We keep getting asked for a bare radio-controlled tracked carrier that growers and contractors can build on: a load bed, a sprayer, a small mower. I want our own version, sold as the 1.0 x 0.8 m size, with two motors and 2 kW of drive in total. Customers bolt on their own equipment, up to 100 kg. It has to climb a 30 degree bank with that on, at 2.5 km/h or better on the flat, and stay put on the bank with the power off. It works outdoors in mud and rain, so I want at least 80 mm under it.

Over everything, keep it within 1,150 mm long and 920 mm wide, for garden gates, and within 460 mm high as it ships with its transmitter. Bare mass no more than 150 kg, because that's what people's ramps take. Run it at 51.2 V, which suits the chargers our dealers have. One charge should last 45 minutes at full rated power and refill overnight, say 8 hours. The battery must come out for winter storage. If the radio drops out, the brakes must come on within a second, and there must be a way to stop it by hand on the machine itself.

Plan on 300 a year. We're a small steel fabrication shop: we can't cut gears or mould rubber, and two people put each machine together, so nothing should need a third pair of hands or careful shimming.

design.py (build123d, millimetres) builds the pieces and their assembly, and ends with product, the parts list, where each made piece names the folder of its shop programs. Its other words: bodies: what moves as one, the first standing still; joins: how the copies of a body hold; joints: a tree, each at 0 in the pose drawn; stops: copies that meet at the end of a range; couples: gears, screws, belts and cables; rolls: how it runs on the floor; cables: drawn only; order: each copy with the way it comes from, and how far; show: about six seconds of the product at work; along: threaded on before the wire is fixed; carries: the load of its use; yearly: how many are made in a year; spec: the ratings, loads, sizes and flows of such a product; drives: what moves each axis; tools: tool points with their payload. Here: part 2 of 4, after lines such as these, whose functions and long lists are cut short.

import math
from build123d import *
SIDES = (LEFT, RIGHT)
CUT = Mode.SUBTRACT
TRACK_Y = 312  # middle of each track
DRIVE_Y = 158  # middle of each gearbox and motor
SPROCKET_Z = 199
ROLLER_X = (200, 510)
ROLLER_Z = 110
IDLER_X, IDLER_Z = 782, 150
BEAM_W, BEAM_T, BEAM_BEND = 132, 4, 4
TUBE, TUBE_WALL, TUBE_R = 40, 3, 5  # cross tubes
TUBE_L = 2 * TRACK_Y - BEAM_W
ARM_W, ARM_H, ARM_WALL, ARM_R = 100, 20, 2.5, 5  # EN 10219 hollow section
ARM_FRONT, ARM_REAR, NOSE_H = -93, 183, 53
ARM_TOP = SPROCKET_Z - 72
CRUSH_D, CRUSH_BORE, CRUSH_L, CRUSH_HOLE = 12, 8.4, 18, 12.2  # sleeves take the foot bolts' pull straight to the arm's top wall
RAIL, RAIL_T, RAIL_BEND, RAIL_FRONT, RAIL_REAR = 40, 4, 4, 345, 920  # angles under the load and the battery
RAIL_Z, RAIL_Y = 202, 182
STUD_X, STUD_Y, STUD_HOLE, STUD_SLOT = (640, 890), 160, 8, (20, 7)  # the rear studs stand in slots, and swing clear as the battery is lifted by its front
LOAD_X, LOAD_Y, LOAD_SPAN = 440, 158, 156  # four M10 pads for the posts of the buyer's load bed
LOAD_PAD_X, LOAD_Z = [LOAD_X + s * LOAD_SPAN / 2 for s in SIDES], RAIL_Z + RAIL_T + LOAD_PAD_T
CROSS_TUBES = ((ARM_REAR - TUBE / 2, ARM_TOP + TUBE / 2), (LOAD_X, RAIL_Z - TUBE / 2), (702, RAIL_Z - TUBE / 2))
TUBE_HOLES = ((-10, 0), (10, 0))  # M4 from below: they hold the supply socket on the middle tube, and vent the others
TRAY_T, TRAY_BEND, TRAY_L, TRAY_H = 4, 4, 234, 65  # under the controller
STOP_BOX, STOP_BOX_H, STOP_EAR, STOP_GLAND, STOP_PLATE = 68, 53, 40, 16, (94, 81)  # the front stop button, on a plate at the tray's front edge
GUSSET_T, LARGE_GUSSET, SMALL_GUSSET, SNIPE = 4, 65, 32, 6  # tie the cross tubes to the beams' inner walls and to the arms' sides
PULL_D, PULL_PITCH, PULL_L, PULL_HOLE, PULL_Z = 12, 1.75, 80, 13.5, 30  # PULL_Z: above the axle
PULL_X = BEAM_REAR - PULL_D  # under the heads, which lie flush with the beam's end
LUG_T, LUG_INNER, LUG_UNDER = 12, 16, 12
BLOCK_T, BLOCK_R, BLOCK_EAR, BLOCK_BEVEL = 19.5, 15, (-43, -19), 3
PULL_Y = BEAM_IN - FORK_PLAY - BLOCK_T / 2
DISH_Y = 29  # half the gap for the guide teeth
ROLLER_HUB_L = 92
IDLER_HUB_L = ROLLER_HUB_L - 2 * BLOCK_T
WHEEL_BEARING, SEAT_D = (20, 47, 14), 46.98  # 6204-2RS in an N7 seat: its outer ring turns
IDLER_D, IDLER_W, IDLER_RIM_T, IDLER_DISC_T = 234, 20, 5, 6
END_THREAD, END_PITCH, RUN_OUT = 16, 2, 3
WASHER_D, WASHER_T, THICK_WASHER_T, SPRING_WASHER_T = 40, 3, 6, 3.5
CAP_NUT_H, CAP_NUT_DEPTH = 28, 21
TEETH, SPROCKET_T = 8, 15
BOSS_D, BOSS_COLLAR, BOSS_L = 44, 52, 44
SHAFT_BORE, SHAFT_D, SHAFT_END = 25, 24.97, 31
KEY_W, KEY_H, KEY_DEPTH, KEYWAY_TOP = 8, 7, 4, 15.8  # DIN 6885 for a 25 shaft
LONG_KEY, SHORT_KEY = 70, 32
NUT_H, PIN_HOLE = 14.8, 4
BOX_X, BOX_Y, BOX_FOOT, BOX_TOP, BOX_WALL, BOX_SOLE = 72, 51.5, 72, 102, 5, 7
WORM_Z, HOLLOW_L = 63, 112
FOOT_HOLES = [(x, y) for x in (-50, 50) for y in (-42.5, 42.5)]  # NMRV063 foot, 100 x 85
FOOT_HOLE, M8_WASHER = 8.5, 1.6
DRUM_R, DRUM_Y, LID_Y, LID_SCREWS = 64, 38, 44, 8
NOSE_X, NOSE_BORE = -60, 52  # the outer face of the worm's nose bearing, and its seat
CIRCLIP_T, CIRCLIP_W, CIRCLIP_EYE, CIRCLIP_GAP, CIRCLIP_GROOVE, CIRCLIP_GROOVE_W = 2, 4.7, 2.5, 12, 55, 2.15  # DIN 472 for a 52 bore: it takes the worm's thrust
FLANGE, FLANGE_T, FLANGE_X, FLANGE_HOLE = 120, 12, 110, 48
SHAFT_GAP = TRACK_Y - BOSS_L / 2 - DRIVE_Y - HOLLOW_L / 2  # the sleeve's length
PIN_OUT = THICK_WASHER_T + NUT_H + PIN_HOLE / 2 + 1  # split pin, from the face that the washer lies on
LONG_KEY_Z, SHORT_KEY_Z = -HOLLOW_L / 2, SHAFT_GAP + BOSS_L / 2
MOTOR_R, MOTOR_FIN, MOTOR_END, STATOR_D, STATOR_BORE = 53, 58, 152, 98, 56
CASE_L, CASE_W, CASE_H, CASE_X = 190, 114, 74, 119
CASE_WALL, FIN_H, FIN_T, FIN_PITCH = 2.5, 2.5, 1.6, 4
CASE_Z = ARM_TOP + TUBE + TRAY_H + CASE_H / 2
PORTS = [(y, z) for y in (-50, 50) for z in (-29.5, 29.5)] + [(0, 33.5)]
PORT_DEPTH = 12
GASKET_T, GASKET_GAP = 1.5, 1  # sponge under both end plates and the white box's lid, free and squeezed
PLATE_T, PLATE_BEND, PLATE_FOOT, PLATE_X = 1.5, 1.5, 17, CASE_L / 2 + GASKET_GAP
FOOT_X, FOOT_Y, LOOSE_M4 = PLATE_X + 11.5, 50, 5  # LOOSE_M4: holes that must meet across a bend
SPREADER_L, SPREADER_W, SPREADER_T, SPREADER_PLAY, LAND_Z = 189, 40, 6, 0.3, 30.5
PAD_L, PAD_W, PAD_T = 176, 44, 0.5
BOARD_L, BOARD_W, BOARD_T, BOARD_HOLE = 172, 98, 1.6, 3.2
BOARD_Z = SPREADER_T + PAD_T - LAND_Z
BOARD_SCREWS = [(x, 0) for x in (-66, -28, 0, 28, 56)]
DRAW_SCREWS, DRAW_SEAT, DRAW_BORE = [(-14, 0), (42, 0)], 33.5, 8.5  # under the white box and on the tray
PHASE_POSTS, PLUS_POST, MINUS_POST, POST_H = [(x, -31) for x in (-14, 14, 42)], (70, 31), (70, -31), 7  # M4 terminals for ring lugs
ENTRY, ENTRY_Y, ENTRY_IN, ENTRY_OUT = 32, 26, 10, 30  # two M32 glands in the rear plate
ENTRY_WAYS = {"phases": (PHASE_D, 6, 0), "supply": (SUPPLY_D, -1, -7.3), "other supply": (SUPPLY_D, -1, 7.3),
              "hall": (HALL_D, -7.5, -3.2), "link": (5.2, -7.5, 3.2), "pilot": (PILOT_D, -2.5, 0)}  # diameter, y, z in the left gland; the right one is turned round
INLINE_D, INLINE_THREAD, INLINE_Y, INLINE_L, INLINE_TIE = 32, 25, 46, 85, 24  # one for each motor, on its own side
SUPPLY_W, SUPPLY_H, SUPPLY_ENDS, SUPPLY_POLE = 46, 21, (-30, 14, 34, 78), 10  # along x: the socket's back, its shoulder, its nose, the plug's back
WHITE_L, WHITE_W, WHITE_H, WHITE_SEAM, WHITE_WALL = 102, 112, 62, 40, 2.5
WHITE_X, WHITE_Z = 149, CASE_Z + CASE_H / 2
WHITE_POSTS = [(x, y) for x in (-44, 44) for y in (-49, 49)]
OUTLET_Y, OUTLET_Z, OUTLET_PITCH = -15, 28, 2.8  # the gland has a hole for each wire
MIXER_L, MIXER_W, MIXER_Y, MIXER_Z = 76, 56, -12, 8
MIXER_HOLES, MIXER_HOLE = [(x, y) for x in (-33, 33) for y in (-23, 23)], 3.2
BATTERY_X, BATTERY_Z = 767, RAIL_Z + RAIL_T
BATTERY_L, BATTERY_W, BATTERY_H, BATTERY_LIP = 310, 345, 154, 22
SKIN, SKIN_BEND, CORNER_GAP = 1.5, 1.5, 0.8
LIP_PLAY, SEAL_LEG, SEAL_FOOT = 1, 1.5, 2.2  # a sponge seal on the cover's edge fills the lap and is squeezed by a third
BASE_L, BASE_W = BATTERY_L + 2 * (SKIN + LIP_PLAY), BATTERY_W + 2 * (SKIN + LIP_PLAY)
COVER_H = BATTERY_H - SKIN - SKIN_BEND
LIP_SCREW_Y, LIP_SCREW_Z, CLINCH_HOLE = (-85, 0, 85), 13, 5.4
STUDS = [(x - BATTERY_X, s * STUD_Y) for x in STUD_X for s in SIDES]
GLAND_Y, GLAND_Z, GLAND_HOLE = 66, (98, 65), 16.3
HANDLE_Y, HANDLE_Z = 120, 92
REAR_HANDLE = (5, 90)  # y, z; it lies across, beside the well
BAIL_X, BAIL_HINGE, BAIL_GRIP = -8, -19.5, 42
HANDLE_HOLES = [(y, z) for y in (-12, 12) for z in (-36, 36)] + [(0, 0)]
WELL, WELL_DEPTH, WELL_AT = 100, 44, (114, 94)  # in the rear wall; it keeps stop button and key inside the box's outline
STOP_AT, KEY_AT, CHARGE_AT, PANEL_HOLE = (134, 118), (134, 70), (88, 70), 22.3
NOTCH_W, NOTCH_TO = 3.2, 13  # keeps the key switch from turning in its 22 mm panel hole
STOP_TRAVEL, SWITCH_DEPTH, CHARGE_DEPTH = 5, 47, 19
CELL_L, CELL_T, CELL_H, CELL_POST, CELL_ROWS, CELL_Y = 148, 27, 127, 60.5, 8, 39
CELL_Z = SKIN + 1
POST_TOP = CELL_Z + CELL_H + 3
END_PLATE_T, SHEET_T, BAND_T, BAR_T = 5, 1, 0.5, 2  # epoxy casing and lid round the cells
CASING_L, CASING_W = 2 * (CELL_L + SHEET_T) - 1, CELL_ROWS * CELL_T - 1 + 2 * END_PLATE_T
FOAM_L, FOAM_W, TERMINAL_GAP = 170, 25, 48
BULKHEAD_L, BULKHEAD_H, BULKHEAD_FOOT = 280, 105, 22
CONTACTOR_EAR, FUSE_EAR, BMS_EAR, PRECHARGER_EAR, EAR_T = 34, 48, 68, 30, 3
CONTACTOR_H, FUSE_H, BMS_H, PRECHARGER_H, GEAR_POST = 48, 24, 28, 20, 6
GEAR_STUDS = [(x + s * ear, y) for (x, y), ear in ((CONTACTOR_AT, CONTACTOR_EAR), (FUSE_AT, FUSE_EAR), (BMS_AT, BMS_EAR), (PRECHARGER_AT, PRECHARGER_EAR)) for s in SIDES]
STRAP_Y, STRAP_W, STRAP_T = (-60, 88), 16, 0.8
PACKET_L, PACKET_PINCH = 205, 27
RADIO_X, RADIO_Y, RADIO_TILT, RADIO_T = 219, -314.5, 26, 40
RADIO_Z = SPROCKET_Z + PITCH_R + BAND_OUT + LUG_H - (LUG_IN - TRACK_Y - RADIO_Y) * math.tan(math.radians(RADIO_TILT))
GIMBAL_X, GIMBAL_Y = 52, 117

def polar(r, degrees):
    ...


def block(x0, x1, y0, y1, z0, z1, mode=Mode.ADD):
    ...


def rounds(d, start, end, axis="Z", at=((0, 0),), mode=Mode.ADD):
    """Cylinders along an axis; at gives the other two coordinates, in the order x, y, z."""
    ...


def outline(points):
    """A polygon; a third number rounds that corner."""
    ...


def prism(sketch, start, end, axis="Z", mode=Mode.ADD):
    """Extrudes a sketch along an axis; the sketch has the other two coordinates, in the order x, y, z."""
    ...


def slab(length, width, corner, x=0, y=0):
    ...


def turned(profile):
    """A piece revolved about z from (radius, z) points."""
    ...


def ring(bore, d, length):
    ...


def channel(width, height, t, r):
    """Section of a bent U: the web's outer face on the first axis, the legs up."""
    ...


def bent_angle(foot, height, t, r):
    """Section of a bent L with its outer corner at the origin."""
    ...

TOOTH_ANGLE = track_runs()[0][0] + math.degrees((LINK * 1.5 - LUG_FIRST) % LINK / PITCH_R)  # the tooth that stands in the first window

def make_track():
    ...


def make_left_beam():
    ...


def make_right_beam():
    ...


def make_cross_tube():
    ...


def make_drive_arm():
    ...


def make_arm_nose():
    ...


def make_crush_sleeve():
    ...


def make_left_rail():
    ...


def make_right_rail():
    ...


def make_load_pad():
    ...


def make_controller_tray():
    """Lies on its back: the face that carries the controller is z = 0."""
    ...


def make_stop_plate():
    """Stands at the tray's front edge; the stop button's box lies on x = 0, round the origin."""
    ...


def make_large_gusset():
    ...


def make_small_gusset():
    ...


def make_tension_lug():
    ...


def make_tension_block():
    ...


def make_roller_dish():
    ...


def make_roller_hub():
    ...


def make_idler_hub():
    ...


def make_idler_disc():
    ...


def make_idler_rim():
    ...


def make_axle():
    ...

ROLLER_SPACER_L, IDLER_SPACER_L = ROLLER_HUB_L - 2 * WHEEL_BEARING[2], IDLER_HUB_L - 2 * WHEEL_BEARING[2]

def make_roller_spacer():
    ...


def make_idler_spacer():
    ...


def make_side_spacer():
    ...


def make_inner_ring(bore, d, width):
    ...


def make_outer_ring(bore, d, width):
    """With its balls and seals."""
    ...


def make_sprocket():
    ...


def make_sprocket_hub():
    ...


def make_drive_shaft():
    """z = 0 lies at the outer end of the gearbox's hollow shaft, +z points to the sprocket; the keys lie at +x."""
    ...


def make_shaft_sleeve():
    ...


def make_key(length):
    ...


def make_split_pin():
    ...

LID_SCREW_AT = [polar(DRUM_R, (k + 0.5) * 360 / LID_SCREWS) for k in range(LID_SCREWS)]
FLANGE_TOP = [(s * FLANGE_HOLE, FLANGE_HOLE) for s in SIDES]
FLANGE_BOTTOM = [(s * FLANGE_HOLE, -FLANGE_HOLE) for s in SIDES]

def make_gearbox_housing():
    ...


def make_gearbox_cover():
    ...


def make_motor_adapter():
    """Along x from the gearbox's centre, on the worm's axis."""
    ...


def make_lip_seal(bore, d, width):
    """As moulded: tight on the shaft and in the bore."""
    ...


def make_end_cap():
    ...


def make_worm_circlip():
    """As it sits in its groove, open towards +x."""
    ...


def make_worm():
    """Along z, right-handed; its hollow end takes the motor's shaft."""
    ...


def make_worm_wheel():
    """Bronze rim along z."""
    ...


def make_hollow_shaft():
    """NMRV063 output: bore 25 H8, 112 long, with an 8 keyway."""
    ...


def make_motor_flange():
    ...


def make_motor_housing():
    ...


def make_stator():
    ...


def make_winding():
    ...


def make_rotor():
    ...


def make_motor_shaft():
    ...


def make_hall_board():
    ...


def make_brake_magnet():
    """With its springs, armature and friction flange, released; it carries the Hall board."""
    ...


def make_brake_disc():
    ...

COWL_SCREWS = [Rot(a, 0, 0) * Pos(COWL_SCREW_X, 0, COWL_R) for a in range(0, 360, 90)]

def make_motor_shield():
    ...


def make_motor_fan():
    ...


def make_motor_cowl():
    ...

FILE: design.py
# ---------------------------------------------------------------- controller; origin in the middle of the case
def case_section():
    w, h = CASE_W / 2 - FIN_H, CASE_H / 2 - FIN_H
    wi, hi, guide = w - CASE_WALL, h - CASE_WALL, SPREADER_W / 2 + SPREADER_PLAY
    skin = [(0, h + FIN_H), (3, h + FIN_H), (3, h), (w - 5, h), (w - 5, h + FIN_H), (w + FIN_H, h + FIN_H, 3), (w + FIN_H, h - 5), (w, h - 5), (w, 0)]
    room = [(wi, 0), (wi, hi - 6), (wi - 5.5, hi - 6), (wi - 5.5, hi), (guide + 2, hi), (guide + 2, LAND_Z - 2), (guide, LAND_Z - 2), (guide, LAND_Z), (0, LAND_Z)]
    with BuildSketch() as sketch:
        add(outline(skin + room))
        with Locations(*[(FIN_PITCH * (k + 1.5), h + FIN_H / 2 - 0.5) for k in range(11)]):
            Rectangle(FIN_T, FIN_H + 1)
        with Locations(*[(w + FIN_H / 2 - 0.5, FIN_PITCH * (k + 0.5)) for k in range(7)]):
            Rectangle(FIN_H + 1, FIN_T)
        mirror(about=Plane.YZ)
        mirror(about=Plane.XZ)
    return sketch.sketch


def make_controller_case():
    with BuildPart() as case:
        prism(case_section(), -CASE_L / 2, CASE_L / 2, "X")
        rounds(4.5, -CASE_H, CASE_H, at=DRAW_SCREWS, mode=CUT)
        for s in SIDES:
            rounds(3, s * CASE_L / 2, s * (CASE_L / 2 - PORT_DEPTH), "X", PORTS, CUT)  # M3
            rounds(DRAW_BORE, s * DRAW_SEAT, s * CASE_H, at=DRAW_SCREWS, mode=CUT)
    return case.part


ENTRIES, ENTRY_HOLE = [(s * ENTRY_Y, 0) for s in SIDES], ENTRY + 0.3


def make_front_plate():
    """x = 0 lies on the gasket; the foot points to +x."""
    with BuildPart() as plate:
        prism(Pos(0, -CASE_H / 2) * bent_angle(PLATE_FOOT, CASE_H, PLATE_T, PLATE_BEND), -CASE_W / 2, CASE_W / 2, "Y")
        prism(slab(CASE_W, 2 * CASE_H, 3, 0, -CASE_H / 2), 0, PLATE_FOOT, "X", Mode.INTERSECT)
        rounds(3.4, 0, PLATE_T, "X", PORTS, CUT)
        rounds(LOOSE_M4, -CASE_H / 2, PLATE_T - CASE_H / 2, at=[(FOOT_X - PLATE_X, s * FOOT_Y) for s in SIDES], mode=CUT)
    return plate.part


def make_rear_plate():
    with BuildPart() as plate:
        add(make_front_plate())
        rounds(ENTRY_HOLE, 0, PLATE_T, "X", ENTRIES, CUT)
    return plate.part


def gasket_outline():
    with BuildSketch() as sketch:
        RectangleRounded(CASE_W, CASE_H, 3)
        RectangleRounded(CASE_W - 13, CASE_H - 26, 2, mode=CUT)
        RectangleRounded(CASE_W - 25, CASE_H - 17, 2, mode=CUT)
        with Locations(*PORTS):
            Circle(1.6, mode=CUT)
    return sketch.sketch


def make_case_gasket():
    with BuildPart() as gasket:
        prism(gasket_outline(), 0, GASKET_T)
    return gasket.part


def make_driver_board():
    with BuildPart() as board:
        prism(slab(BOARD_L, BOARD_W, 2), 0, BOARD_T)
        rounds(BOARD_HOLE, 0, BOARD_T, at=BOARD_SCREWS, mode=CUT)
        rounds(4.3, 0, BOARD_T, at=[*PHASE_POSTS, PLUS_POST, MINUS_POST], mode=CUT)  # for the tips of the terminals' screws
    return board.part


def make_thermal_pad():
    with BuildPart() as pad:
        block(-PAD_L / 2, PAD_L / 2, -PAD_W / 2, PAD_W / 2, 0, PAD_T)
        rounds(BOARD_HOLE, 0, PAD_T, at=BOARD_SCREWS, mode=CUT)
    return pad.part


def make_heat_spreader():
    """Greased underneath; it slides between the land's guides up to the front gasket."""
    with BuildPart() as spreader:
        block(-SPREADER_L / 2, SPREADER_L / 2, -SPREADER_W / 2, SPREADER_W / 2, 0, SPREADER_T)
        rounds(3, 0, SPREADER_T, at=BOARD_SCREWS, mode=CUT)  # M3
        rounds(4, 0, SPREADER_T, at=DRAW_SCREWS, mode=CUT)  # M4
    return spreader.part


def make_entry_gland():
    """M32 x 1.5, with a slit insert that has a hole for each lead; it lies on the panel at x = 0."""
    r = ENTRY / 2
    with BuildPart() as gland:
        add(Rot(0, 90, 0) * turned([(0, -ENTRY_IN), (r, -ENTRY_IN), (r, 10), (r + 1.5, 10), (r + 1.5, ENTRY_OUT - 5), (r - 2, ENTRY_OUT), (0, ENTRY_OUT)]))
        for start, end in ((0, 5), (11, 22)):
            add(Rot(0, 90, 0) * hexagon(36, start, end))
        rounds(ENTRY - 7, -ENTRY_IN, 8, "X", mode=CUT)
        for d, y, z in ENTRY_WAYS.values():
            rounds(d + 0.1, 0, ENTRY_OUT, "X", [(y, z)], CUT)
    return gland.part


def make_motor_socket():
    """Keyed, in line; its lead enters at z = 0."""
    r, neck = INLINE_D / 2, INLINE_THREAD / 2
    with BuildPart() as socket:
        add(turned([(0, 0), (r - 3, 0), (r, 10), (r, 38), (neck, 38), (neck, 52), (10.5, 52), (10, 51.5), (10, 42), (0, 42)]))
        block(8.5, 11, -1, 1, 42, 51)
    return socket.part


def make_motor_plug():
    """With its coupling ring; z as on its socket."""
    r, neck = INLINE_D / 2, INLINE_THREAD / 2
    with BuildPart() as plug:
        add(turned([(0, 42), (9.4, 42), (9.9, 42.5), (9.9, 52), (neck, 52), (neck, 42), (r - 1, 42), (r - 1, 58), (r - 3, 60), (r - 3, INLINE_L), (0, INLINE_L)]))
        block(8.4, 10, -1.1, 1.1, 42, 52, CUT)
    return plug.part


def make_lead_tie():
    """Round a cross tube and the motor socket that lies against its front."""
    h, r = TUBE / 2, INLINE_D / 2
    corner, reach = h - TUBE_R, r + TUBE_R
    lean = math.degrees(math.atan2(corner, reach) + math.acos((r - TUBE_R) / math.hypot(corner, reach)))
    (x0, z0), (x1, z1) = polar(TUBE_R, lean), polar(r, lean)
    half = [(x0 - corner, z0 + corner), (x1 - h - r, z1)]  # the free run, from the tube's corner to the socket
    inside = slab(TUBE, TUBE, TUBE_R) + outline(half + [(x, -z) for x, z in half[::-1]]) + Pos(-h - r, 0) * Circle(r)
    with BuildPart() as tie:
        prism(offset(inside, 1.3, kind=Kind.INTERSECTION, mode=Mode.PRIVATE) - inside, -2.4, 2.4, "Y")
        block(h, h + 5, -3.5, 3.5, -4, 4)
    return tie.part


def supply_nose(wall=3):
    """Two poles and the pilot pins; one cut corner keys it."""
    w, top, bottom = SUPPLY_W / 2 - wall, -wall, wall - SUPPLY_H
    return outline([(-w, top), (-w, bottom), (w - 5, bottom), (w, bottom + 5), (w, top)])


def make_supply_socket():
    """It hangs under z = 0."""
    back, shoulder, nose, _ = SUPPLY_ENDS
    with BuildPart() as socket:
        prism(slab(SUPPLY_W, SUPPLY_H, 2, 0, -SUPPLY_H / 2), back, shoulder, "X")
        prism(supply_nose(), shoulder, nose, "X")
        chamfer(socket.faces().sort_by(Axis.X)[-1].edges(), 1)
        rounds(4.5, -SUPPLY_H, 0, at=TUBE_HOLES, mode=CUT)
    return socket.part


def make_supply_plug():
    """Its sprung contacts latch in the socket's, and its seal grips the nose; x as on the socket."""
    _, shoulder, nose, back = SUPPLY_ENDS
    with BuildPart() as plug:
        prism(slab(SUPPLY_W, SUPPLY_H - 1, 2, 0, -SUPPLY_H / 2), shoulder, back, "X")
        prism(supply_nose(3.04), shoulder, nose, "X", CUT)
    return plug.part


def make_panel_nut(d, flats, height):
    with BuildPart() as nut:
        with BuildSketch():
            RegularPolygon(flats / 2, 6, major_radius=False)
            Circle(d / 2, mode=CUT)
        extrude(amount=height)
    return nut.part


# ---------------------------------------------------------------- white box (bought)
def make_white_box():
    with BuildPart() as box:
        prism(slab(WHITE_L, WHITE_W, 6), 0, WHITE_SEAM)
        prism(slab(WHITE_L, WHITE_W + 24, 6), 0, 4)  # mounting flanges
        rounds(4.5, 0, 4, at=[(x, s * (WHITE_W / 2 + 6)) for x in (-30, 30) for s in SIDES], mode=CUT)
        prism(slab(WHITE_L - 2 * WHITE_WALL, WHITE_W - 2 * WHITE_WALL, 3.5), WHITE_WALL, WHITE_SEAM, mode=CUT)
        rounds(10, 1, WHITE_SEAM, at=WHITE_POSTS)
        rounds(3, WHITE_SEAM - 12, WHITE_SEAM, at=WHITE_POSTS, mode=CUT)  # M3 inserts
        bosses = [(x, y + MIXER_Y) for x, y in MIXER_HOLES]
        rounds(7, 1, MIXER_Z, at=bosses)
        rounds(3, 1.5, MIXER_Z, at=bosses, mode=CUT)
        rounds(GLAND_HOLE, WHITE_L / 2 - WHITE_WALL, WHITE_L / 2, "X", [(OUTLET_Y, OUTLET_Z)], CUT)
    return box.part


def make_white_lid():
    h = WHITE_H - WHITE_SEAM - GASKET_GAP
    with BuildPart() as lid:
        prism(slab(WHITE_L, WHITE_W, 6), 0, h)
        fillet(lid.edges().group_by(Axis.Z)[-1], 2)
        prism(slab(WHITE_L - 2 * WHITE_WALL, WHITE_W - 2 * WHITE_WALL, 3.5), 0, h - WHITE_WALL, mode=CUT)
        rounds(10, 0, h - 1, at=WHITE_POSTS)
        rounds(3.4, 0, h, at=WHITE_POSTS, mode=CUT)
        rounds(7, 3, h, at=WHITE_POSTS, mode=CUT)
    return lid.part


def make_white_gasket():
    """Lies on the base's rim and round its screws."""
    with BuildPart() as gasket:
        prism(slab(WHITE_L, WHITE_W, 6) - slab(WHITE_L - 2 * WHITE_WALL, WHITE_W - 2 * WHITE_WALL, 3.5), 0, GASKET_T)
        rounds(10, 0, GASKET_T, at=WHITE_POSTS)
        rounds(3.2, 0, GASKET_T, at=WHITE_POSTS, mode=CUT)
    return gasket.part


def make_mixer_board():
    with BuildPart() as board:
        block(-MIXER_L / 2, MIXER_L / 2, -MIXER_W / 2, MIXER_W / 2, 0, BOARD_T)
        rounds(MIXER_HOLE, 0, BOARD_T, at=MIXER_HOLES, mode=CUT)
    return board.part


def make_receiver():
    with BuildPart() as receiver:
        prism(slab(42, 23, 2), 0, 13)
        block(10, 19, -10, 10, 7, 13, CUT)  # servo pins
    return receiver.part


def make_ties():
    """Three cable ties, crossed over the white box and drawn round the controller and its tray; x from the box's middle, z from its floor."""
    x, t, bottom = WHITE_L / 2, 1.3, -CASE_H - TRAY_T
    side = lambda e: outline([(-x - e / 2, WHITE_H + e), (x + e / 2, WHITE_H + e), (x + 3 + e, 0), (x + 14, 0), (x + 14, bottom - e), (-x - 30, bottom - e), (-x - 30, 0), (-x - 12 - e, 0)])
    with BuildPart() as bands:
        for s, front, y in ((1, -x - 21, -27), (1, -x - 13, -10), (-1, -x - 17, -26)):
            path = [(front, -CASE_W / 2 - 3), (front + 1, -CASE_W / 2 + 4), (-x + 1, y), (x - 3, 38), (x + 7, CASE_W / 2 - 6), (x + 8, CASE_W / 2 + 3)]
            prism(outline([(a - 3, s * (b + 2)) for a, b in path] + [(a + 3, s * (b - 2)) for a, b in path[::-1]]), bottom - 2, WHITE_H + 2)
    with BuildPart() as ties:
        prism(side(t), -CASE_W / 2 - t, CASE_W / 2 + t, "Y")
        prism(side(0), -CASE_W / 2, CASE_W / 2, "Y", CUT)
        add(bands.part, mode=Mode.INTERSECT)
    return ties.part


# ---------------------------------------------------------------- battery; origin under the middle of its base
def pan(length, width, height):
    """A floor on z = 0 with four walls bent up; the end walls lap the side walls. The base's corners lie outside its seal, and stay open to drain the lap."""
    zone = SKIN + SKIN_BEND
    with BuildPart() as part:
        prism(channel(length, height, SKIN, SKIN_BEND), zone - width / 2, width / 2 - zone, "Y")
        prism(channel(width, height, SKIN, SKIN_BEND), zone - length / 2, length / 2 - zone, "X")
        for s in SIDES:
            block(s * length / 2, s * (length / 2 - SKIN), -width / 2, width / 2, zone + 1, height)
            block(SKIN + CORNER_GAP - length / 2, length / 2 - SKIN - CORNER_GAP, s * width / 2, s * (width / 2 - SKIN), zone + 1, height)
    return part.part


LIP_HOLES = [(y, LIP_SCREW_Z) for y in LIP_SCREW_Y]
HANDLE_SCREWS = [(s * HANDLE_Y + y, HANDLE_Z + z) for s in SIDES for y, z in HANDLE_HOLES]
REAR_SCREWS = [(REAR_HANDLE[0] + z, REAR_HANDLE[1] + y) for y, z in HANDLE_HOLES]
COVER_HOLES = {  # wall: (diameter, y, z) on the battery
    -1: [(CLINCH_HOLE, *p) for p in LIP_HOLES + HANDLE_SCREWS] + [(GLAND_HOLE, GLAND_Y, z) for z in GLAND_Z],
    1: [(CLINCH_HOLE, *p) for p in LIP_HOLES + REAR_SCREWS],
}
WELL_HOLES = [(d, WELL_AT[1] - z, y - WELL_AT[0]) for d, (y, z) in ((PANEL_HOLE, KEY_AT), (PANEL_HOLE, STOP_AT), (GLAND_HOLE, CHARGE_AT))]  # diameter, x, y in the well's floor
WELL_MOUTH = WELL - 2 * SKIN


def make_battery_base():
    with BuildPart() as base:
        add(pan(BASE_L, BASE_W, BATTERY_LIP))
        rounds(LOOSE_M4, -BASE_L, BASE_L, "X", LIP_HOLES, CUT)
        rounds(6, 0, SKIN, at=STUDS, mode=CUT)
        rounds(4, 0, SKIN, at=GEAR_STUDS, mode=CUT)
    return base.part


def make_battery_cover():
    """Lies on its back."""
    with BuildPart() as cover:
        add(pan(BATTERY_L, BATTERY_W, COVER_H))
        for s, holes in COVER_HOLES.items():
            for d, y, z in holes:
                rounds(d, s * BATTERY_L / 2, s * (BATTERY_L / 2 - SKIN), "X", [(-y, BATTERY_H - z)], CUT)
        prism(slab(WELL_MOUTH, WELL_MOUTH, 1, -WELL_AT[0], BATTERY_H - WELL_AT[1]), BATTERY_L / 2 - SKIN, BATTERY_L / 2, "X", CUT)
    return cover.part


def make_switch_well():
    """Its rim is welded to the inside of the cover's rear wall."""
    _, x, y = WELL_HOLES[0]
    with BuildPart() as well:
        add(pan(WELL, WELL, WELL_DEPTH))
        for d, *at in WELL_HOLES:
            rounds(d, 0, SKIN, at=[at], mode=CUT)
        block(x - NOTCH_TO, x, y - NOTCH_W / 2, y + NOTCH_W / 2, 0, SKIN, CUT)
    return well.part


def make_battery_seal():
    """A U on the cover's edge, as sold: its foot is pressed on the base's floor and its outer leg on the lip."""
    edge = BATTERY_H - COVER_H
    with BuildPart() as seal:
        prism(slab(BATTERY_L + 2 * SEAL_LEG, BATTERY_W + 2 * SEAL_LEG, 1), edge - SEAL_FOOT, BATTERY_LIP)
        chamfer(seal.edges().group_by(Axis.Z)[0], 0.8)
        for inset, start in ((0, 8), (SKIN + 1, 0)):
            block(inset - BATTERY_L / 2, BATTERY_L / 2 - inset, inset - BATTERY_W / 2, BATTERY_W / 2 - inset, start, BATTERY_LIP, CUT)
        with BuildSketch(Plane.XY.offset(edge)):
            Rectangle(BATTERY_L, BATTERY_W)
            Rectangle(BATTERY_L - 2 * SKIN, BATTERY_W - 2 * SKIN, mode=CUT)
        extrude(amount=BATTERY_LIP, mode=CUT)
        rounds(4, -BASE_L, BASE_L, "X", LIP_HOLES, CUT)
    return seal.part


def make_bulkhead():
    with BuildPart() as bulkhead:
        prism(bent_angle(BULKHEAD_FOOT, BULKHEAD_H, SKIN, SKIN_BEND), -BULKHEAD_L / 2, BULKHEAD_L / 2, "X")
    return bulkhead.part


def make_cell_block():
    """Sixteen prismatic cells, bonded to each other over insulating sheets."""
    centres = [(s * CELL_L / 2, CELL_Y - k * CELL_T) for s in SIDES for k in range(CELL_ROWS)]
    with BuildPart() as cells:
        with BuildSketch():
            with Locations(*centres):
                RectangleRounded(CELL_L - 1, CELL_T - 1, 3)
        extrude(amount=CELL_H)
        block(4 - CELL_L, CELL_L - 4, CELL_Y + 10, CELL_Y - (CELL_ROWS - 1) * CELL_T - 10, 0, CELL_H - 4)
        rounds(16, CELL_H, CELL_H + 3, at=[(x + s * CELL_POST, y) for x, y in centres for s in SIDES])
    return cells.part


def make_bus_bar():
    with BuildPart() as bar:
        prism(slab(18, CELL_T + 18, 4), 0, BAR_T)
    return bar.part


def make_cell_casing():
    """End plates and side sheets, drawn tight on the cells by two steel bands."""
    top = POST_TOP + BAR_T - CELL_Z
    with BuildPart() as casing:
        prism(slab(CASING_L, CASING_W, 3), 0, top)
        for z in (20, 85):
            prism(slab(CASING_L + 2 * BAND_T, CASING_W + 2 * BAND_T, 3), z, z + 19)
        block(SHEET_T - CASING_L / 2, CASING_L / 2 - SHEET_T, END_PLATE_T - CASING_W / 2, CASING_W / 2 - END_PLATE_T, 0, top, CUT)
        block(-TERMINAL_GAP / 2, TERMINAL_GAP / 2, 0, CASING_W, CELL_H, top, CUT)
    return casing.part


def make_cell_lid():
    """Covers the bus bars; the two main lugs in its notch wear rubber boots."""
    with BuildPart() as lid:
        prism(slab(CASING_L, CASING_W, 3), 0, SHEET_T)
        prism(slab(TERMINAL_GAP, 2 * (CELL_T + END_PLATE_T), 3, 0, CASING_W / 2), 0, SHEET_T, mode=CUT)
        for s in SIDES:
            prism(slab(FOAM_W + 4, FOAM_L + 4, 2, s * CELL_L / 2), 0, SHEET_T, mode=CUT)
    return lid.part


def make_cell_mat():
    with BuildPart() as mat:
        prism(slab(CASING_L, CASING_W, 3), 0, CELL_Z - SKIN)
    return mat.part


def make_cell_foam():
    """Squeezed by the cover from 32 to 23."""
    with BuildPart() as foam:
        block(-FOAM_W / 2, FOAM_W / 2, -FOAM_L / 2, FOAM_L / 2, 0, BATTERY_H - SKIN - CELL_Z - CELL_H)
    return foam.part


def switchgear(length, width, height, ear, posts):
    """A block on two screw ears, with its terminal posts on top."""
    with BuildPart() as part:
        prism(slab(length, width, 3), 0, height)
        prism(slab(2 * ear + 12, 14, 3), 0, EAR_T)
        rounds(4.5, 0, EAR_T, at=[(s * ear, 0) for s in SIDES], mode=CUT)
        rounds(10, height, height + GEAR_POST, at=[(s * posts, 0) for s in SIDES])
    return part.part


def make_contactor():
    return switchgear(48, 42, CONTACTOR_H, CONTACTOR_EAR, 13)


def make_fuse():
    return switchgear(76, 26, FUSE_H, FUSE_EAR, 28)


def make_bms():
    return switchgear(116, 52, BMS_H, BMS_EAR, 45)


def make_precharger():
    return switchgear(44, 44, PRECHARGER_H, PRECHARGER_EAR, 14)


def make_handle_plate():
    """Against the wall at x = 0, the bail folded toward +y."""
    hinge = [(BAIL_X, BAIL_HINGE)]
    with BuildPart() as plate:
        prism(slab(42, 100, 10), -2, 0, "X")
        for s in SIDES:
            block(BAIL_X, -2, -21, -14, s * 26, s * 31)
            rounds(10, s * 20, s * 31, at=hinge)
            block(BAIL_X - 8, BAIL_X + 4, BAIL_HINGE - 5.5, BAIL_HINGE - 3.05, s * 20, s * 49)  # stops the bail at 90 degrees
            rounds(6.1, s * 23, s * 31, at=hinge, mode=CUT)
        rounds(9, -20, 20, at=hinge)  # return spring
        rounds(4.5, -2, 0, "X", HANDLE_HOLES, CUT)
    return plate.part


def make_handle_bail():
    with BuildPart() as bail:
        with BuildLine() as wire:
            FilletPolyline(*[(BAIL_X, y, z) for y, z in ((BAIL_HINGE, 23.1), (BAIL_HINGE, 46), (BAIL_GRIP, 46), (BAIL_GRIP, -46), (BAIL_HINGE, -46), (BAIL_HINGE, -23.1))], radius=9)
        with BuildSketch(Plane.XY.offset(23.1)):
            with Locations((BAIL_X, BAIL_HINGE)):
                Circle(3)
        sweep(path=wire.line)
    return bail.part


def make_handle_grip():
    with BuildPart() as grip:
        rounds(16, -36, 36, at=[(BAIL_X, BAIL_GRIP)])
        fillet(grip.edges().filter_by(GeomType.CIRCLE), 2)
        rounds(6, -36, 36, at=[(BAIL_X, BAIL_GRIP)], mode=CUT)
    return grip.part


def make_gland(ways):
    """M16 x 1.5; the thread points to -z. Its insert closes on each lead, given as (diameter, x, y)."""
    with BuildPart() as gland:
        add(turned([(0, -6), (8, -6), (8, 7), (8.8, 7), (8.8, 17), (6.5, 21), (0, 21)]))
        for z0, z1 in ((0, 3.5), (8, 15)):
            with BuildSketch(Plane.XY.offset(z0)):
                RegularPolygon(9, 6, major_radius=False)
            extrude(amount=z1 - z0)
        for d, *at in ways:
            rounds(d + 0.1, -6, 21, at=[at], mode=CUT)
    return gland.part


def make_charging_socket():
    """M12 T, female, in an M16 x 1.5 body; its flange lies on the panel at z = 0."""
    return turned([(0, -CHARGE_DEPTH), (4, -CHARGE_DEPTH), (4, -15), (8, -15), (8, 0), (10, 0), (10, 4), (6, 4), (6, -5), (4, -5), (4, 3), (0, 3)])


def make_dust_cap():
    return turned([(0, 4), (4.2, 4), (4.2, -4), (6, -4), (6, 4), (7.5, 4), (7.5, 12, 1), (0, 12)])


def make_stop_button():
    """For a 22 mm panel hole; the collar lies on the panel at z = 0."""
    return turned([(0, -16), (11, -16), (11, 0), (14.75, 0), (14.75, 11), (9.1, 11), (9.1, 9), (10.1, 9), (10.1, 7 - STOP_TRAVEL), (0, 7 - STOP_TRAVEL)])


def make_stop_head():
    return turned([(0, 7), (10, 7), (10, 9), (9, 9), (9, 20), (20, 22), (20, 33, 4), (12, 39), (0, 39)])


def make_front_stop():
    """The same button on a closed box with two screw ears; -x is down, where its lead enters."""
    with BuildPart() as box:
        add(make_stop_button())
        prism(slab(STOP_BOX, STOP_BOX, 5), -STOP_BOX_H, 0)
        prism(slab(14, 2 * STOP_EAR + 12, 3), -STOP_BOX_H, EAR_T - STOP_BOX_H)
        rounds(4.5, -STOP_BOX_H, EAR_T - STOP_BOX_H, at=[(0, s * STOP_EAR) for s in SIDES], mode=CUT)
        rounds(16, -STOP_BOX / 2 - STOP_GLAND, 1 - STOP_BOX / 2, "X", [(0, -STOP_BOX_H / 2)])  # gland
    return box.part


def make_key_switch():
    with BuildPart() as body:
        add(turned([(0, -16), (11, -16), (11, 0), (15, 0), (15, 9), (8.1, 9), (8.1, 7), (9.1, 7), (9.1, 1), (0, 1)]))
        block(0.2 - NOTCH_TO, -10, 0.1 - NOTCH_W / 2, NOTCH_W / 2 - 0.1, 0.1 - SKIN, 0)
    return body.part


def make_switch_key():
    """In its lock cylinder, at 'on'."""
    with BuildPart() as key:
        add(turned([(0, 1.05), (9, 1.05), (9, 6.95), (8, 6.95), (8, 13), (0, 13)]))
        prism(outline([(-4, 13), (4, 13), (4, 19), (11, 22, 3), (11, 42, 6), (-11, 42, 6), (-11, 22, 3), (-4, 19)]), -1.2, 1.2, "Y")
    return key.part


def make_contact_block():
    """Its coupling latches on the switch's barrel behind the ring nut; z as on the switch."""
    with BuildPart() as contacts:
        prism(slab(29.5, 29.5, 3), -20, -9)
        rounds(22, -16, -9, mode=CUT)
        block(-19, 19, -5, 5, -SWITCH_DEPTH, -20)
    return contacts.part


def packet_section(height, inset=0):
    front = -BATTERY_L / 2 + 2 + inset
    return [(front, 0), (front + PACKET_L - 2 * inset, 0), (front + PACKET_L - 2 * inset - 10, height), (front + 14, height)]


def make_packet():
    """Wrapped foam pad, pinched under its straps."""
    rows = [(-172, 3, 6), (-160, 15, 3), (-135, 26, 1), (-100, 30, 0), (STRAP_Y[0] - 10, PACKET_PINCH, 0), (STRAP_Y[0] + 10, PACKET_PINCH, 0), (-25, 32, 0), (15, 34, 0), (55, 32, 0)]
    rows += [(STRAP_Y[1] - 10, PACKET_PINCH, 0), (STRAP_Y[1] + 10, PACKET_PINCH, 0), (120, 35, 0), (160, 39, 0), (170, 34, 3)]
    with BuildPart() as packet:
        for y, height, inset in rows:
            a, b, c, d = packet_section(height, inset)
            with BuildSketch(Plane.XZ.offset(-y)):
                add(outline([a, b, (*c, height / 2), (*d, height / 2)]))
        loft(ruled=True)
    return packet.part


def make_strap():
    x, lip, corner = BATTERY_L / 2, BASE_L / 2, SKIN + SKIN_BEND
    _, _, rear, front = packet_section(BATTERY_H + PACKET_PINCH)
    side = [(lip, 0, corner), (lip, LIP_SCREW_Z - 7), (lip + 3.2, LIP_SCREW_Z - 4), (lip + 3.2, LIP_SCREW_Z + 4), (lip, LIP_SCREW_Z + 7), (lip, BATTERY_LIP), (x, BATTERY_H, 2)]  # over the lip's screws
    inside = outline(side + [(*rear, 10), (*front, PACKET_PINCH / 2)] + mirrored(side)[len(side):])
    with BuildPart() as strap:
        prism(offset(inside, STRAP_T, kind=Kind.INTERSECTION, mode=Mode.PRIVATE) - inside, -STRAP_W / 2, STRAP_W / 2, "Y")
    return strap.part


# ---------------------------------------------------------------- transmitter (bought); x across, y from its lower edge, z from its back
RADIO_PLACE = Pos(RADIO_X, RADIO_Y, RADIO_Z) * Rot(RADIO_TILT, 0, 0)
GIMBALS = [(s * GIMBAL_X, GIMBAL_Y) for s in SIDES]
DECK = RADIO_T + 3
KEY_PAD, BUTTON_PAD, TRIM_PAD = (9, 19, 2, 4), (19, 15, 1.5, 2), (12, 5, 3, 2)  # length, width, height, corner
GIMBAL_PLACES = [Pos(x, y, DECK - 16) for x, y in GIMBALS]
KEY_PLACES = [Pos(s * 42, y, RADIO_T + 1) for s in SIDES for y in (25, 47)]
TRIM_PLACES = [Pos(x, y, DECK) * Rot(0, 0, a) for x, y, a in ((-42, 84, 0), (42, 84, 0), (0, 106, 0), (-16, 105, 90), (16, 105, 90))]
TOGGLE_PLACES = [Pos(s * 56, 158, RADIO_T) for s in SIDES]
BUTTON_PLACE, KNOB_PLACE, STICK_PLACE = Pos(0, 89, DECK), Pos(0, 0, DECK), Pos(0, 0, 6)
FOOT = [(0, -4), (4, -4), (4, -2), (2, -2), (2, 0)]  # holds a control from behind its panel


def mirrored(half):
    return half + [(-p[0], *p[1:]) for p in half[::-1]]


def make_transmitter():
    grip = (RADIO_PLACE.inverse() * Pos(RADIO_X, -DRIVE_Y - 32, SPROCKET_Z + WORM_Z + MOTOR_FIN + 14)).position
    plan = outline(mirrored([(86, 0, 16), (89, 152, 20), (38, 179, 70)]))
    controls = copies(make_pad(*KEY_PAD), KEY_PLACES) + copies(make_pad(*TRIM_PAD), TRIM_PLACES) + copies(make_toggle(), TOGGLE_PLACES)
    controls += [BUTTON_PLACE * make_pad(*BUTTON_PAD), KNOB_PLACE * make_knob_panel()]
    with BuildPart() as case:
        prism(plan, 0, RADIO_T)
        fillet(case.edges().group_by(Axis.Z)[-1], 9)
        fillet(case.edges().group_by(Axis.Z)[0], 7)
        prism(plan - offset(plan, -0.7, mode=Mode.PRIVATE), 13, 14, mode=CUT)  # seam of the two shells
        prism(outline([(grip.Y - 30, 1), (grip.Y - 14, grip.Z), (grip.Y + 14, grip.Z), (grip.Y + 20, 1)]), -42, 42, "X")  # battery bay and finger ridge
        rounds(28, -42, 42, "X", [(grip.Y, grip.Z)])
        for s in SIDES:
            prism(outline([(s * 23, 78, 2), (s * 82, 80, 5), (s * 83, 141, 8), (s * 50, 152, 20), (s * 23, 146, 4)]), RADIO_T - 6, DECK)
            prism(outline([(5, 3), (-2, 6, 2), (-2, RADIO_T - 5, 4), (9, RADIO_T + 0.5), (9, 3)]), s * 56 - 4, s * 56 + 4, "X")  # guard ribs
            for y in (24, 40, 56):  # grooves of the palm rests
                prism(outline([(s * 56, y + 6), (s * 92, y), (s * 92, y + 1), (s * 56, y + 7)]), RADIO_T - 1, DECK, mode=CUT)
        prism(outline(mirrored([(21, 70, 4), (22, 170, 4)])), RADIO_T - 6, DECK)
        prism(outline(mirrored([(46, 7, 6), (53, 30, 10), (52, 58, 8), (38, 69, 4)])), RADIO_T - 4, RADIO_T + 1)
        with Locations(*[(x, y, DECK - 5) for x, y in GIMBALS]):
            Cone(23.5, 27.5, 10, mode=CUT)
        rounds(47, DECK - 16, DECK - 10, at=GIMBALS, mode=CUT)
        rounds(51, DECK - 16, DECK - 14, at=GIMBALS, mode=CUT)
        prism(slab(66, 56, 2, 0, 38), RADIO_T - 2, DECK, mode=CUT)
        add(controls, mode=CUT)
    return case.part


def make_gimbal():
    stick = STICK_PLACE * make_stick()
    with BuildPart() as gimbal:
        add(turned([(0, 0), (25.5, 0), (25.5, 2), (23.5, 2), (23.5, 7), (19, 7), (19, 3), (0, 3)]))
        block(-21, 21, -7, 7, 2, 9)
        block(-14, 14, -4, 4, 6, 9, CUT)
        add(stick, mode=CUT)
    return gimbal.part


def make_stick():
    return turned(FOOT[:-1] + [(2, 6), (3.5, 7), (3.5, 18), (3, 19), (3.8, 20), (3.8, 30), (2.5, 32), (0, 32)])


def make_bezel():
    with BuildPart() as bezel:
        prism(slab(66, 56, 2), 0, 3.5)
        block(-30, 30, -25, 19, 1.5, 3.5, CUT)
    return bezel.part


def make_pad(length, width, height, corner):
    with BuildPart() as pad:
        prism(slab(length, width, corner), -2, height)
        prism(slab(length + 2, width + 2, corner), -4, -2)  # flange behind the panel
    return pad.part


def make_screen():
    with BuildPart() as screen:
        block(-30, 30, -25, 19, 1.5, 3)
    return screen.part


def make_knob_panel():
    with BuildPart() as panel:
        prism(outline(mirrored([(12, 116, 3), (19, 123, 3), (20, 169, 3)])), 0, 0.8)
        add(Pos(0, 160, 0) * turned(FOOT + [(8.5, 0), (7, 16, 2), (0, 16)]))
    return panel.part


def make_toggle():
    return turned(FOOT + [(6, 0), (6, 2.5), (3, 2.5), (3, 8), (1.2, 8), (2, 20, 1), (0, 20)])

# ---------------------------------------------------------------- standard fasteners
def hexagon(flats, z0, z1):
    """With chamfered corners."""
    r, c = flats / 2, flats * 0.06
    with BuildPart() as part:
        with BuildSketch(Plane.XY.offset(z0)):
            RegularPolygon(r, 6, major_radius=False)
        extrude(amount=z1 - z0)
        add(turned([(0, z0), (r, z0), (r * 1.16, z0 + c), (r * 1.16, z1 - c), (r, z1), (0, z1)]), mode=Mode.INTERSECT)
    return part.part


def make_nut(d, flats, height, collar=0):
    with BuildPart() as nut:
        add(hexagon(flats, 0, height))
        if collar:
            rounds(flats - 1, height, height + collar)
        rounds(d, 0, height + collar, mode=CUT)
    return nut.part


def make_cap_nut():
    with BuildPart() as nut:
        add(hexagon(24, 0, 13))
        add(turned([(0, 12), (11.5, 12), (11.5, CAP_NUT_H, 11), (0, CAP_NUT_H)]))
        rounds(END_THREAD, 0, CAP_NUT_DEPTH, mode=CUT)
    return nut.part


def make_spring_washer():
    """Pressed flat."""
    with BuildPart() as washer:
        add(ring(16.2, 27.4, SPRING_WASHER_T))
        block(0, 14, -0.5, 0.5, 0, SPRING_WASHER_T, CUT)
    return washer.part


def make_hex_bolt(d, length, flats, head):
    with BuildPart() as bolt:
        add(hexagon(flats, 0, head))
        rounds(d, -length, 0)
    return bolt.part


def make_socket_screw(d, length, head, key):
    with BuildPart() as screw:
        add(turned([(0, -length), (d / 2, -length), (d / 2, 0), (head / 2, 0), (head / 2, d - 0.6), (head / 2 - 0.6, d), (0, d)]))
        with BuildSketch(Plane.XY.offset(d)):
            RegularPolygon(key / 2, 6, major_radius=False)
        extrude(amount=-0.55 * d, mode=CUT)
    return screw.part


def make_pan_screw(d, length, head, height):
    with BuildPart() as screw:
        add(turned([(0, -length), (d / 2, -length), (d / 2, 0), (head / 2, 0), (head / 2, height, height * 0.6), (0, height)]))
        for turn in (0, 90):
            with Locations((0, 0, height)):
                Box(d, d / 4, height, rotation=(0, 0, turn), mode=CUT)
    return screw.part


def make_clinch_nut():
    return turned([(2, -0.9), (CLINCH_HOLE / 2, -0.9), (CLINCH_HOLE / 2, 0), (3.95, 0), (3.95, 2), (2, 2)])


def make_stud(d, length):
    with BuildPart() as stud:
        rounds(d, 0, length)
    return stud.part


# ---------------------------------------------------------------- places
def across(s):
    """Turns a piece's +z to point along s * y."""
    return Rot(-90 * s, 0, 0)


def along(s):
    """Turns a piece's +z to point along s * x."""
    return Rot(0, 90 * s, 0)


DOWN = Rot(180, 0, 0)
DRIVES = [Pos(0, s * DRIVE_Y, SPROCKET_Z) for s in SIDES]
WORMS = [drive * Pos(0, 0, WORM_Z) for drive in DRIVES]
MOTORS = [worm * Pos(FLANGE_X, 0, 0) for worm in WORMS]
SHAFTS = [Pos(0, s * (DRIVE_Y + HOLLOW_L / 2), SPROCKET_Z) * Rot(0, -TOOTH_ANGLE, 0) * across(s) for s in SIDES]
SHAFT_ENDS = [end for shaft in SHAFTS for end in (shaft * Pos(0, 0, -HOLLOW_L) * DOWN, shaft * Pos(0, 0, SHAFT_GAP + BOSS_L))]
ROLLERS = [Pos(x, s * TRACK_Y, ROLLER_Z) for s in SIDES for x in ROLLER_X]
IDLERS = [Pos(IDLER_X, s * TRACK_Y, IDLER_Z) for s in SIDES]
WHEELS = [(wheel, ROLLER_HUB_L) for wheel in ROLLERS] + [(wheel, IDLER_HUB_L) for wheel in IDLERS]
BEARINGS = [wheel * across(s) * Pos(0, 0, hub / 2 - WHEEL_BEARING[2]) for wheel, hub in WHEELS for s in SIDES]
AXLE_ENDS = [wheel * across(s) * Pos(0, 0, BEAM_W / 2) for wheel, _ in WHEELS for s in SIDES]
PULLERS = [(s * TRACK_Y + t * PULL_Y, t) for s in SIDES for t in SIDES]
FEET = [drive * Pos(x, y, -BOX_FOOT) for drive in DRIVES for x, y in FOOT_HOLES]
NUT_SEATS = [foot * Pos(0, 0, BOX_SOLE) for foot in FEET] + [motor * Pos(FLANGE_T, y, z) * along(1) for motor in MOTORS for y, z in FLANGE_TOP]
UPPER_SEATS = [motor * Pos(-FLANGE_T, y, z) * along(-1) for motor in MOTORS for y, z in FLANGE_TOP]
LOWER_SEATS = [motor * Pos(FLANGE_T, y, z) * along(1) for motor in MOTORS for y, z in FLANGE_BOTTOM]
CASE = Pos(CASE_X, 0, CASE_Z)
DECKS = [CASE, CASE * DOWN]
PLATES = [CASE * Rot(0, 0, 180) * Pos(PLATE_X, 0, 0), CASE * Pos(PLATE_X, 0, 0)]
STOP_STAND = CASE * Pos(-TRAY_L / 2 - TRAY_T, 0, 0)
FRONT_STOP = STOP_STAND * along(-1) * Pos(0, 0, STOP_BOX_H)
WHITE = Pos(WHITE_X, 0, WHITE_Z)
OUTLET_PLACE = WHITE * Pos(WHITE_L / 2, OUTLET_Y, OUTLET_Z) * along(1)
BATTERY = Pos(BATTERY_X, 0, BATTERY_Z)
HANDLES = [BATTERY * Pos(-BATTERY_L / 2, s * HANDLE_Y, HANDLE_Z) * Rot(90 - 90 * s, 0, 0) for s in SIDES]
HANDLES += [BATTERY * Pos(BATTERY_L / 2, *REAR_HANDLE) * Rot(0, 0, 180) * Rot(-90, 0, 0)]  # its bail folds down
ENTRY_PLACES = [deck * Pos(PLATE_X + PLATE_T, -ENTRY_Y, 0) for deck in DECKS]
MIDDLE_TUBE = Pos(CROSS_TUBES[1][0], 0, CROSS_TUBES[1][1])
INLINES = [MIDDLE_TUBE * Pos(-(TUBE + INLINE_D) / 2, s * INLINE_Y, 0) * across(s) for s in SIDES]
SUPPLY = MIDDLE_TUBE * Pos(0, 0, -TUBE / 2)
STUD_SEATS = [Pos(x, s * STUD_Y, RAIL_Z) * DOWN for x in STUD_X for s in SIDES]


def on_wall(s, y, z):
    """On the outside of the battery cover's front (-1) or rear (1) wall."""
    return BATTERY * Pos(s * BATTERY_L / 2, y, z) * along(s)


def gusset_place(s, tube, up):
    """In the corner between a beam's inner wall and the top (1) or underside (-1) of a cross tube."""
    x, z = tube
    return Location(Plane((x, s * TUBE_L / 2, z + up * TUBE / 2), x_dir=(0, -s, 0), z_dir=(-s * up, 0, 0))) * Pos(0, 0, -GUSSET_T / 2)


def behind(place, t):
    return place * Pos(0, 0, -t) * DOWN


SMALL_GUSSETS = [gusset_place(s, CROSS_TUBES[0], up) for s in SIDES for up in SIDES]
SMALL_GUSSETS += [Pos(ARM_REAR - TUBE, s * DRIVE_Y + t * (ARM_W / 2 - ARM_R - GUSSET_T / 2) - GUSSET_T / 2, ARM_TOP) * Rot(90, 180, 0) for s in SIDES for t in SIDES]  # on the arms
CRUSH_PLACES = [foot * Pos(0, 0, -ARM_WALL - CRUSH_L) for foot in FEET]
LIP_PLACES = [on_wall(s, *at) for s in SIDES for at in LIP_HOLES]
HANDLE_PLACES = [on_wall(-1, *at) for at in HANDLE_SCREWS] + [on_wall(1, *at) for at in REAR_SCREWS]
GLAND_PLACES = [on_wall(-1, GLAND_Y, z) for z in GLAND_Z]
STOP_PLACE, KEY_PLACE, CHARGE_PLACE = [on_wall(1, *at) * Pos(0, 0, -WELL_DEPTH) for at in (STOP_AT, KEY_AT, CHARGE_AT)]


def copies(piece, places):
    return [place * piece for place in places]


if __name__ == "__main__":
    assembly = Compound(children=[
        *copies(make_cross_tube(), [Pos(x, 0, z) for x, z in CROSS_TUBES]),  # Cross tube
        Pos(0, -TRACK_Y, 0) * make_left_beam(),  # Left beam
        Pos(0, TRACK_Y, 0) * make_right_beam(),  # Right beam
        *copies(make_drive_arm(), [Pos(0, s * DRIVE_Y, ARM_TOP - ARM_H / 2) for s in SIDES]),  # Drive arm
        *copies(make_arm_nose(), [Pos(ARM_FRONT + ARM_H / 2, s * DRIVE_Y, ARM_TOP - ARM_H) for s in SIDES]),  # Arm nose
        *copies(make_crush_sleeve(), CRUSH_PLACES),  # Crush sleeve
        Pos(0, -RAIL_Y, RAIL_Z) * make_left_rail(),  # Left rail
        Pos(0, RAIL_Y, RAIL_Z) * make_right_rail(),  # Right rail
        *copies(make_load_pad(), [Pos(x, s * LOAD_Y, RAIL_Z + RAIL_T) for s in SIDES for x in LOAD_PAD_X]),  # Load pad
        CASE * Pos(0, 0, -CASE_H / 2) * DOWN * make_controller_tray(),  # Controller tray
        STOP_STAND * make_stop_plate(),  # Stop plate
        *copies(make_large_gusset(), [gusset_place(s, tube, -1) for s in SIDES for tube in CROSS_TUBES[1:]]),  # Large gusset
        *copies(make_small_gusset(), SMALL_GUSSETS),  # Small gusset
        *copies(make_tension_lug(), [Pos(PULL_X - LUG_T / 2, y, IDLER_Z + PULL_Z) * Rot(90, 90 * t, 0) * Pos(0, 0, -LUG_T / 2) for y, t in PULLERS]),  # Tension lug
        *copies(make_tension_block(), [Pos(IDLER_X, y + BLOCK_T / 2, IDLER_Z) * across(-1) for y, _ in PULLERS]),  # Tension block
        *copies(make_socket_screw(PULL_D, PULL_L, 18, 10), [Pos(PULL_X, y, IDLER_Z + PULL_Z) * along(1) for y, _ in PULLERS]),  # Tension screw
        *copies(make_track(), [Pos(0, s * TRACK_Y, 0) for s in SIDES]),  # Track
        *copies(make_roller_hub(), [roller * across(1) for roller in ROLLERS]),  # Roller hub
        *copies(make_roller_dish(), [roller * across(s) * Pos(0, 0, DISH_Y) for roller in ROLLERS for s in SIDES]),  # Roller dish
        *copies(make_roller_spacer(), [roller * across(1) * Pos(0, 0, -ROLLER_SPACER_L / 2) for roller in ROLLERS]),  # Roller spacer
        *copies(make_side_spacer(), [wheel * across(s) * Pos(0, 0, hub / 2) for wheel, hub in WHEELS for s in SIDES]),  # Side spacer
        *copies(make_idler_hub(), [idler * across(1) for idler in IDLERS]),  # Idler hub
        *copies(make_idler_disc(), [idler * across(1) * Pos(0, 0, -IDLER_DISC_T / 2) for idler in IDLERS]),  # Idler disc
        *copies(make_idler_rim(), [idler * across(1) * Pos(0, 0, -IDLER_W / 2) for idler in IDLERS]),  # Idler rim
        *copies(make_idler_spacer(), [idler * across(1) * Pos(0, 0, -IDLER_SPACER_L / 2) for idler in IDLERS]),  # Idler spacer
        *copies(make_inner_ring(*WHEEL_BEARING), BEARINGS),  # Wheel bearing inner
        *copies(make_outer_ring(*WHEEL_BEARING), BEARINGS),  # Wheel bearing outer
        *copies(make_axle(), [wheel * across(1) for wheel, _ in WHEELS]),  # Axle
        *copies(ring(17, WASHER_D, WASHER_T), AXLE_ENDS),  # Large washer
        *copies(make_spring_washer(), [end * Pos(0, 0, WASHER_T) for end in AXLE_ENDS]),  # Spring washer
        *copies(make_cap_nut(), [end * Pos(0, 0, WASHER_T + SPRING_WASHER_T) for end in AXLE_ENDS]),  # Cap nut
        *copies(make_drive_shaft(), SHAFTS),  # Drive shaft
        *copies(make_shaft_sleeve(), SHAFTS),  # Shaft sleeve
        *copies(make_key(LONG_KEY), [shaft * Pos(SHAFT_BORE / 2 - KEY_DEPTH, 0, LONG_KEY_Z) * along(1) for shaft in SHAFTS]),  # Gearbox key
        *copies(make_key(SHORT_KEY), [shaft * Pos(SHAFT_BORE / 2 - KEY_DEPTH, 0, SHORT_KEY_Z) * along(1) for shaft in SHAFTS]),  # Sprocket key
        *copies(make_sprocket_hub(), [shaft * Pos(0, 0, SHORT_KEY_Z) for shaft in SHAFTS]),  # Sprocket hub
        *copies(make_sprocket(), [shaft * Pos(0, 0, SHORT_KEY_Z - SPROCKET_T / 2) for shaft in SHAFTS]),  # Sprocket
        *copies(ring(17, WASHER_D, THICK_WASHER_T), SHAFT_ENDS),  # Thick washer
        *copies(make_nut(END_THREAD, 24, NUT_H), [end * Pos(0, 0, THICK_WASHER_T) for end in SHAFT_ENDS]),  # Shaft nut
        *copies(make_split_pin(), [end * Pos(END_THREAD / 2, 0, PIN_OUT) * along(1) * Rot(0, 0, 90) for end in SHAFT_ENDS]),  # Split pin
        *copies(make_gearbox_housing(), DRIVES),  # Gearbox housing
        *copies(make_gearbox_cover(), DRIVES),  # Gearbox cover
        *copies(make_socket_screw(6, 16, 10, 5), [drive * Pos(x, -LID_Y, z) * across(-1) for drive in DRIVES for x, z in LID_SCREW_AT]),  # Gearbox cover screw
        *copies(make_motor_adapter(), WORMS),  # Motor adapter
        *copies(make_end_cap(), [worm * Pos(8 - BOX_X, 0, 0) * along(-1) for worm in WORMS]),  # Worm end cap
        *copies(make_worm_circlip(), [worm * Pos(NOSE_X - CIRCLIP_GROOVE_W, 0, 0) * along(1) for worm in WORMS]),  # Worm circlip
        *copies(make_worm(), [worm * along(1) for worm in WORMS]),  # Worm
        *copies(make_inner_ring(25, NOSE_BORE, 15), [worm * Pos(NOSE_X, 0, 0) * along(1) for worm in WORMS]),  # Worm nose bearing inner
        *copies(make_outer_ring(25, NOSE_BORE, 15), [worm * Pos(NOSE_X, 0, 0) * along(1) for worm in WORMS]),  # Worm nose bearing outer
        *copies(make_inner_ring(35, 62, 14), [worm * Pos(48, 0, 0) * along(1) for worm in WORMS]),  # Worm input bearing inner
        *copies(make_outer_ring(35, 62, 14), [worm * Pos(48, 0, 0) * along(1) for worm in WORMS]),  # Worm input bearing outer
        *copies(make_lip_seal(35, 52, 7), [worm * Pos(BOX_X, 0, 0) * along(1) for worm in WORMS]),  # Input seal
        *copies(make_worm_wheel(), [drive * across(1) for drive in DRIVES]),  # Worm wheel
        *copies(make_hollow_shaft(), [shaft * Pos(0, 0, -HOLLOW_L / 2) for shaft in SHAFTS]),  # Hollow shaft
        *copies(make_inner_ring(45, 75, 16), [drive * across(s) * Pos(0, 0, 24) for drive in DRIVES for s in SIDES]),  # Output bearing inner
        *copies(make_outer_ring(45, 75, 16), [drive * across(s) * Pos(0, 0, 24) for drive in DRIVES for s in SIDES]),  # Output bearing outer
        *copies(make_lip_seal(45, 70, 10), [drive * across(s) * Pos(0, 0, 43) for drive in DRIVES for s in SIDES]),  # Output seal
        *copies(make_hex_bolt(8, 40, 13, 5.3), [p * DOWN for p in CRUSH_PLACES]),  # Foot bolt
        *copies(ring(8.4, 16, M8_WASHER), NUT_SEATS + UPPER_SEATS + LOWER_SEATS),  # Washer M8
        *copies(make_nut(8, 13, 6.8, 2.4), [seat * Pos(0, 0, M8_WASHER) for seat in NUT_SEATS]),  # Lock nut M8
        *copies(make_socket_screw(8, 40, 13, 6), [seat * Pos(0, 0, M8_WASHER) for seat in UPPER_SEATS]),  # Upper flange screw
        *copies(make_socket_screw(8, 25, 13, 6), [seat * Pos(0, 0, M8_WASHER) for seat in LOWER_SEATS]),  # Lower flange screw
        *copies(make_motor_flange(), MOTORS),  # Motor flange
        *copies(make_motor_housing(), MOTORS),  # Motor housing
        *copies(make_stator(), MOTORS),  # Motor stator
        *copies(make_winding(), MOTORS),  # Motor winding
        *copies(make_rotor(), MOTORS),  # Motor rotor
        *copies(make_motor_shaft(), MOTORS),  # Motor shaft
        *copies(make_inner_ring(20, 47, 14), [motor * Pos(4, 0, 0) * along(1) for motor in MOTORS]),  # Motor front bearing inner
        *copies(make_outer_ring(20, 47, 14), [motor * Pos(4, 0, 0) * along(1) for motor in MOTORS]),  # Motor front bearing outer
        *copies(make_inner_ring(15, 35, 11), [motor * Pos(146, 0, 0) * along(1) for motor in MOTORS]),  # Motor rear bearing inner
        *copies(make_outer_ring(15, 35, 11), [motor * Pos(146, 0, 0) * along(1) for motor in MOTORS]),  # Motor rear bearing outer
        *copies(make_hall_board(), MOTORS),  # Hall board
        *copies(make_brake_magnet(), MOTORS),  # Brake magnet
        *copies(make_brake_disc(), MOTORS),  # Brake disc
        *copies(make_motor_shield(), MOTORS),  # Motor shield
        *copies(make_motor_fan(), MOTORS),  # Motor fan
        *copies(make_motor_cowl(), MOTORS),  # Motor cowl
        *copies(make_pan_screw(4, 8, 8, 3.1), [motor * p for motor in MOTORS for p in COWL_SCREWS]),  # Cowl screw
        CASE * make_controller_case(),  # Controller case
        PLATES[0] * make_front_plate(),  # Front plate
        PLATES[1] * make_rear_plate(),  # Rear plate
        *copies(make_case_gasket(), [plate * Pos(-GASKET_T, 0, 0) * Rot(90, 90, 0) for plate in PLATES]),  # Case gasket
        *copies(make_driver_board(), [deck * Pos(0, 0, BOARD_Z) for deck in DECKS]),  # Driver board
        *copies(make_thermal_pad(), [deck * Pos(0, 0, BOARD_Z - PAD_T) for deck in DECKS]),  # Thermal pad
        *copies(make_heat_spreader(), [deck * Pos(0, 0, -LAND_Z) for deck in DECKS]),  # Heat spreader
        *copies(make_pan_screw(4, 8, 8, 3.1), [deck * Pos(*at, -DRAW_SEAT) * DOWN for deck in DECKS for at in DRAW_SCREWS] + [FRONT_STOP * Pos(0, s * STOP_EAR, EAR_T - STOP_BOX_H) for s in SIDES]),  # Screw M4x8
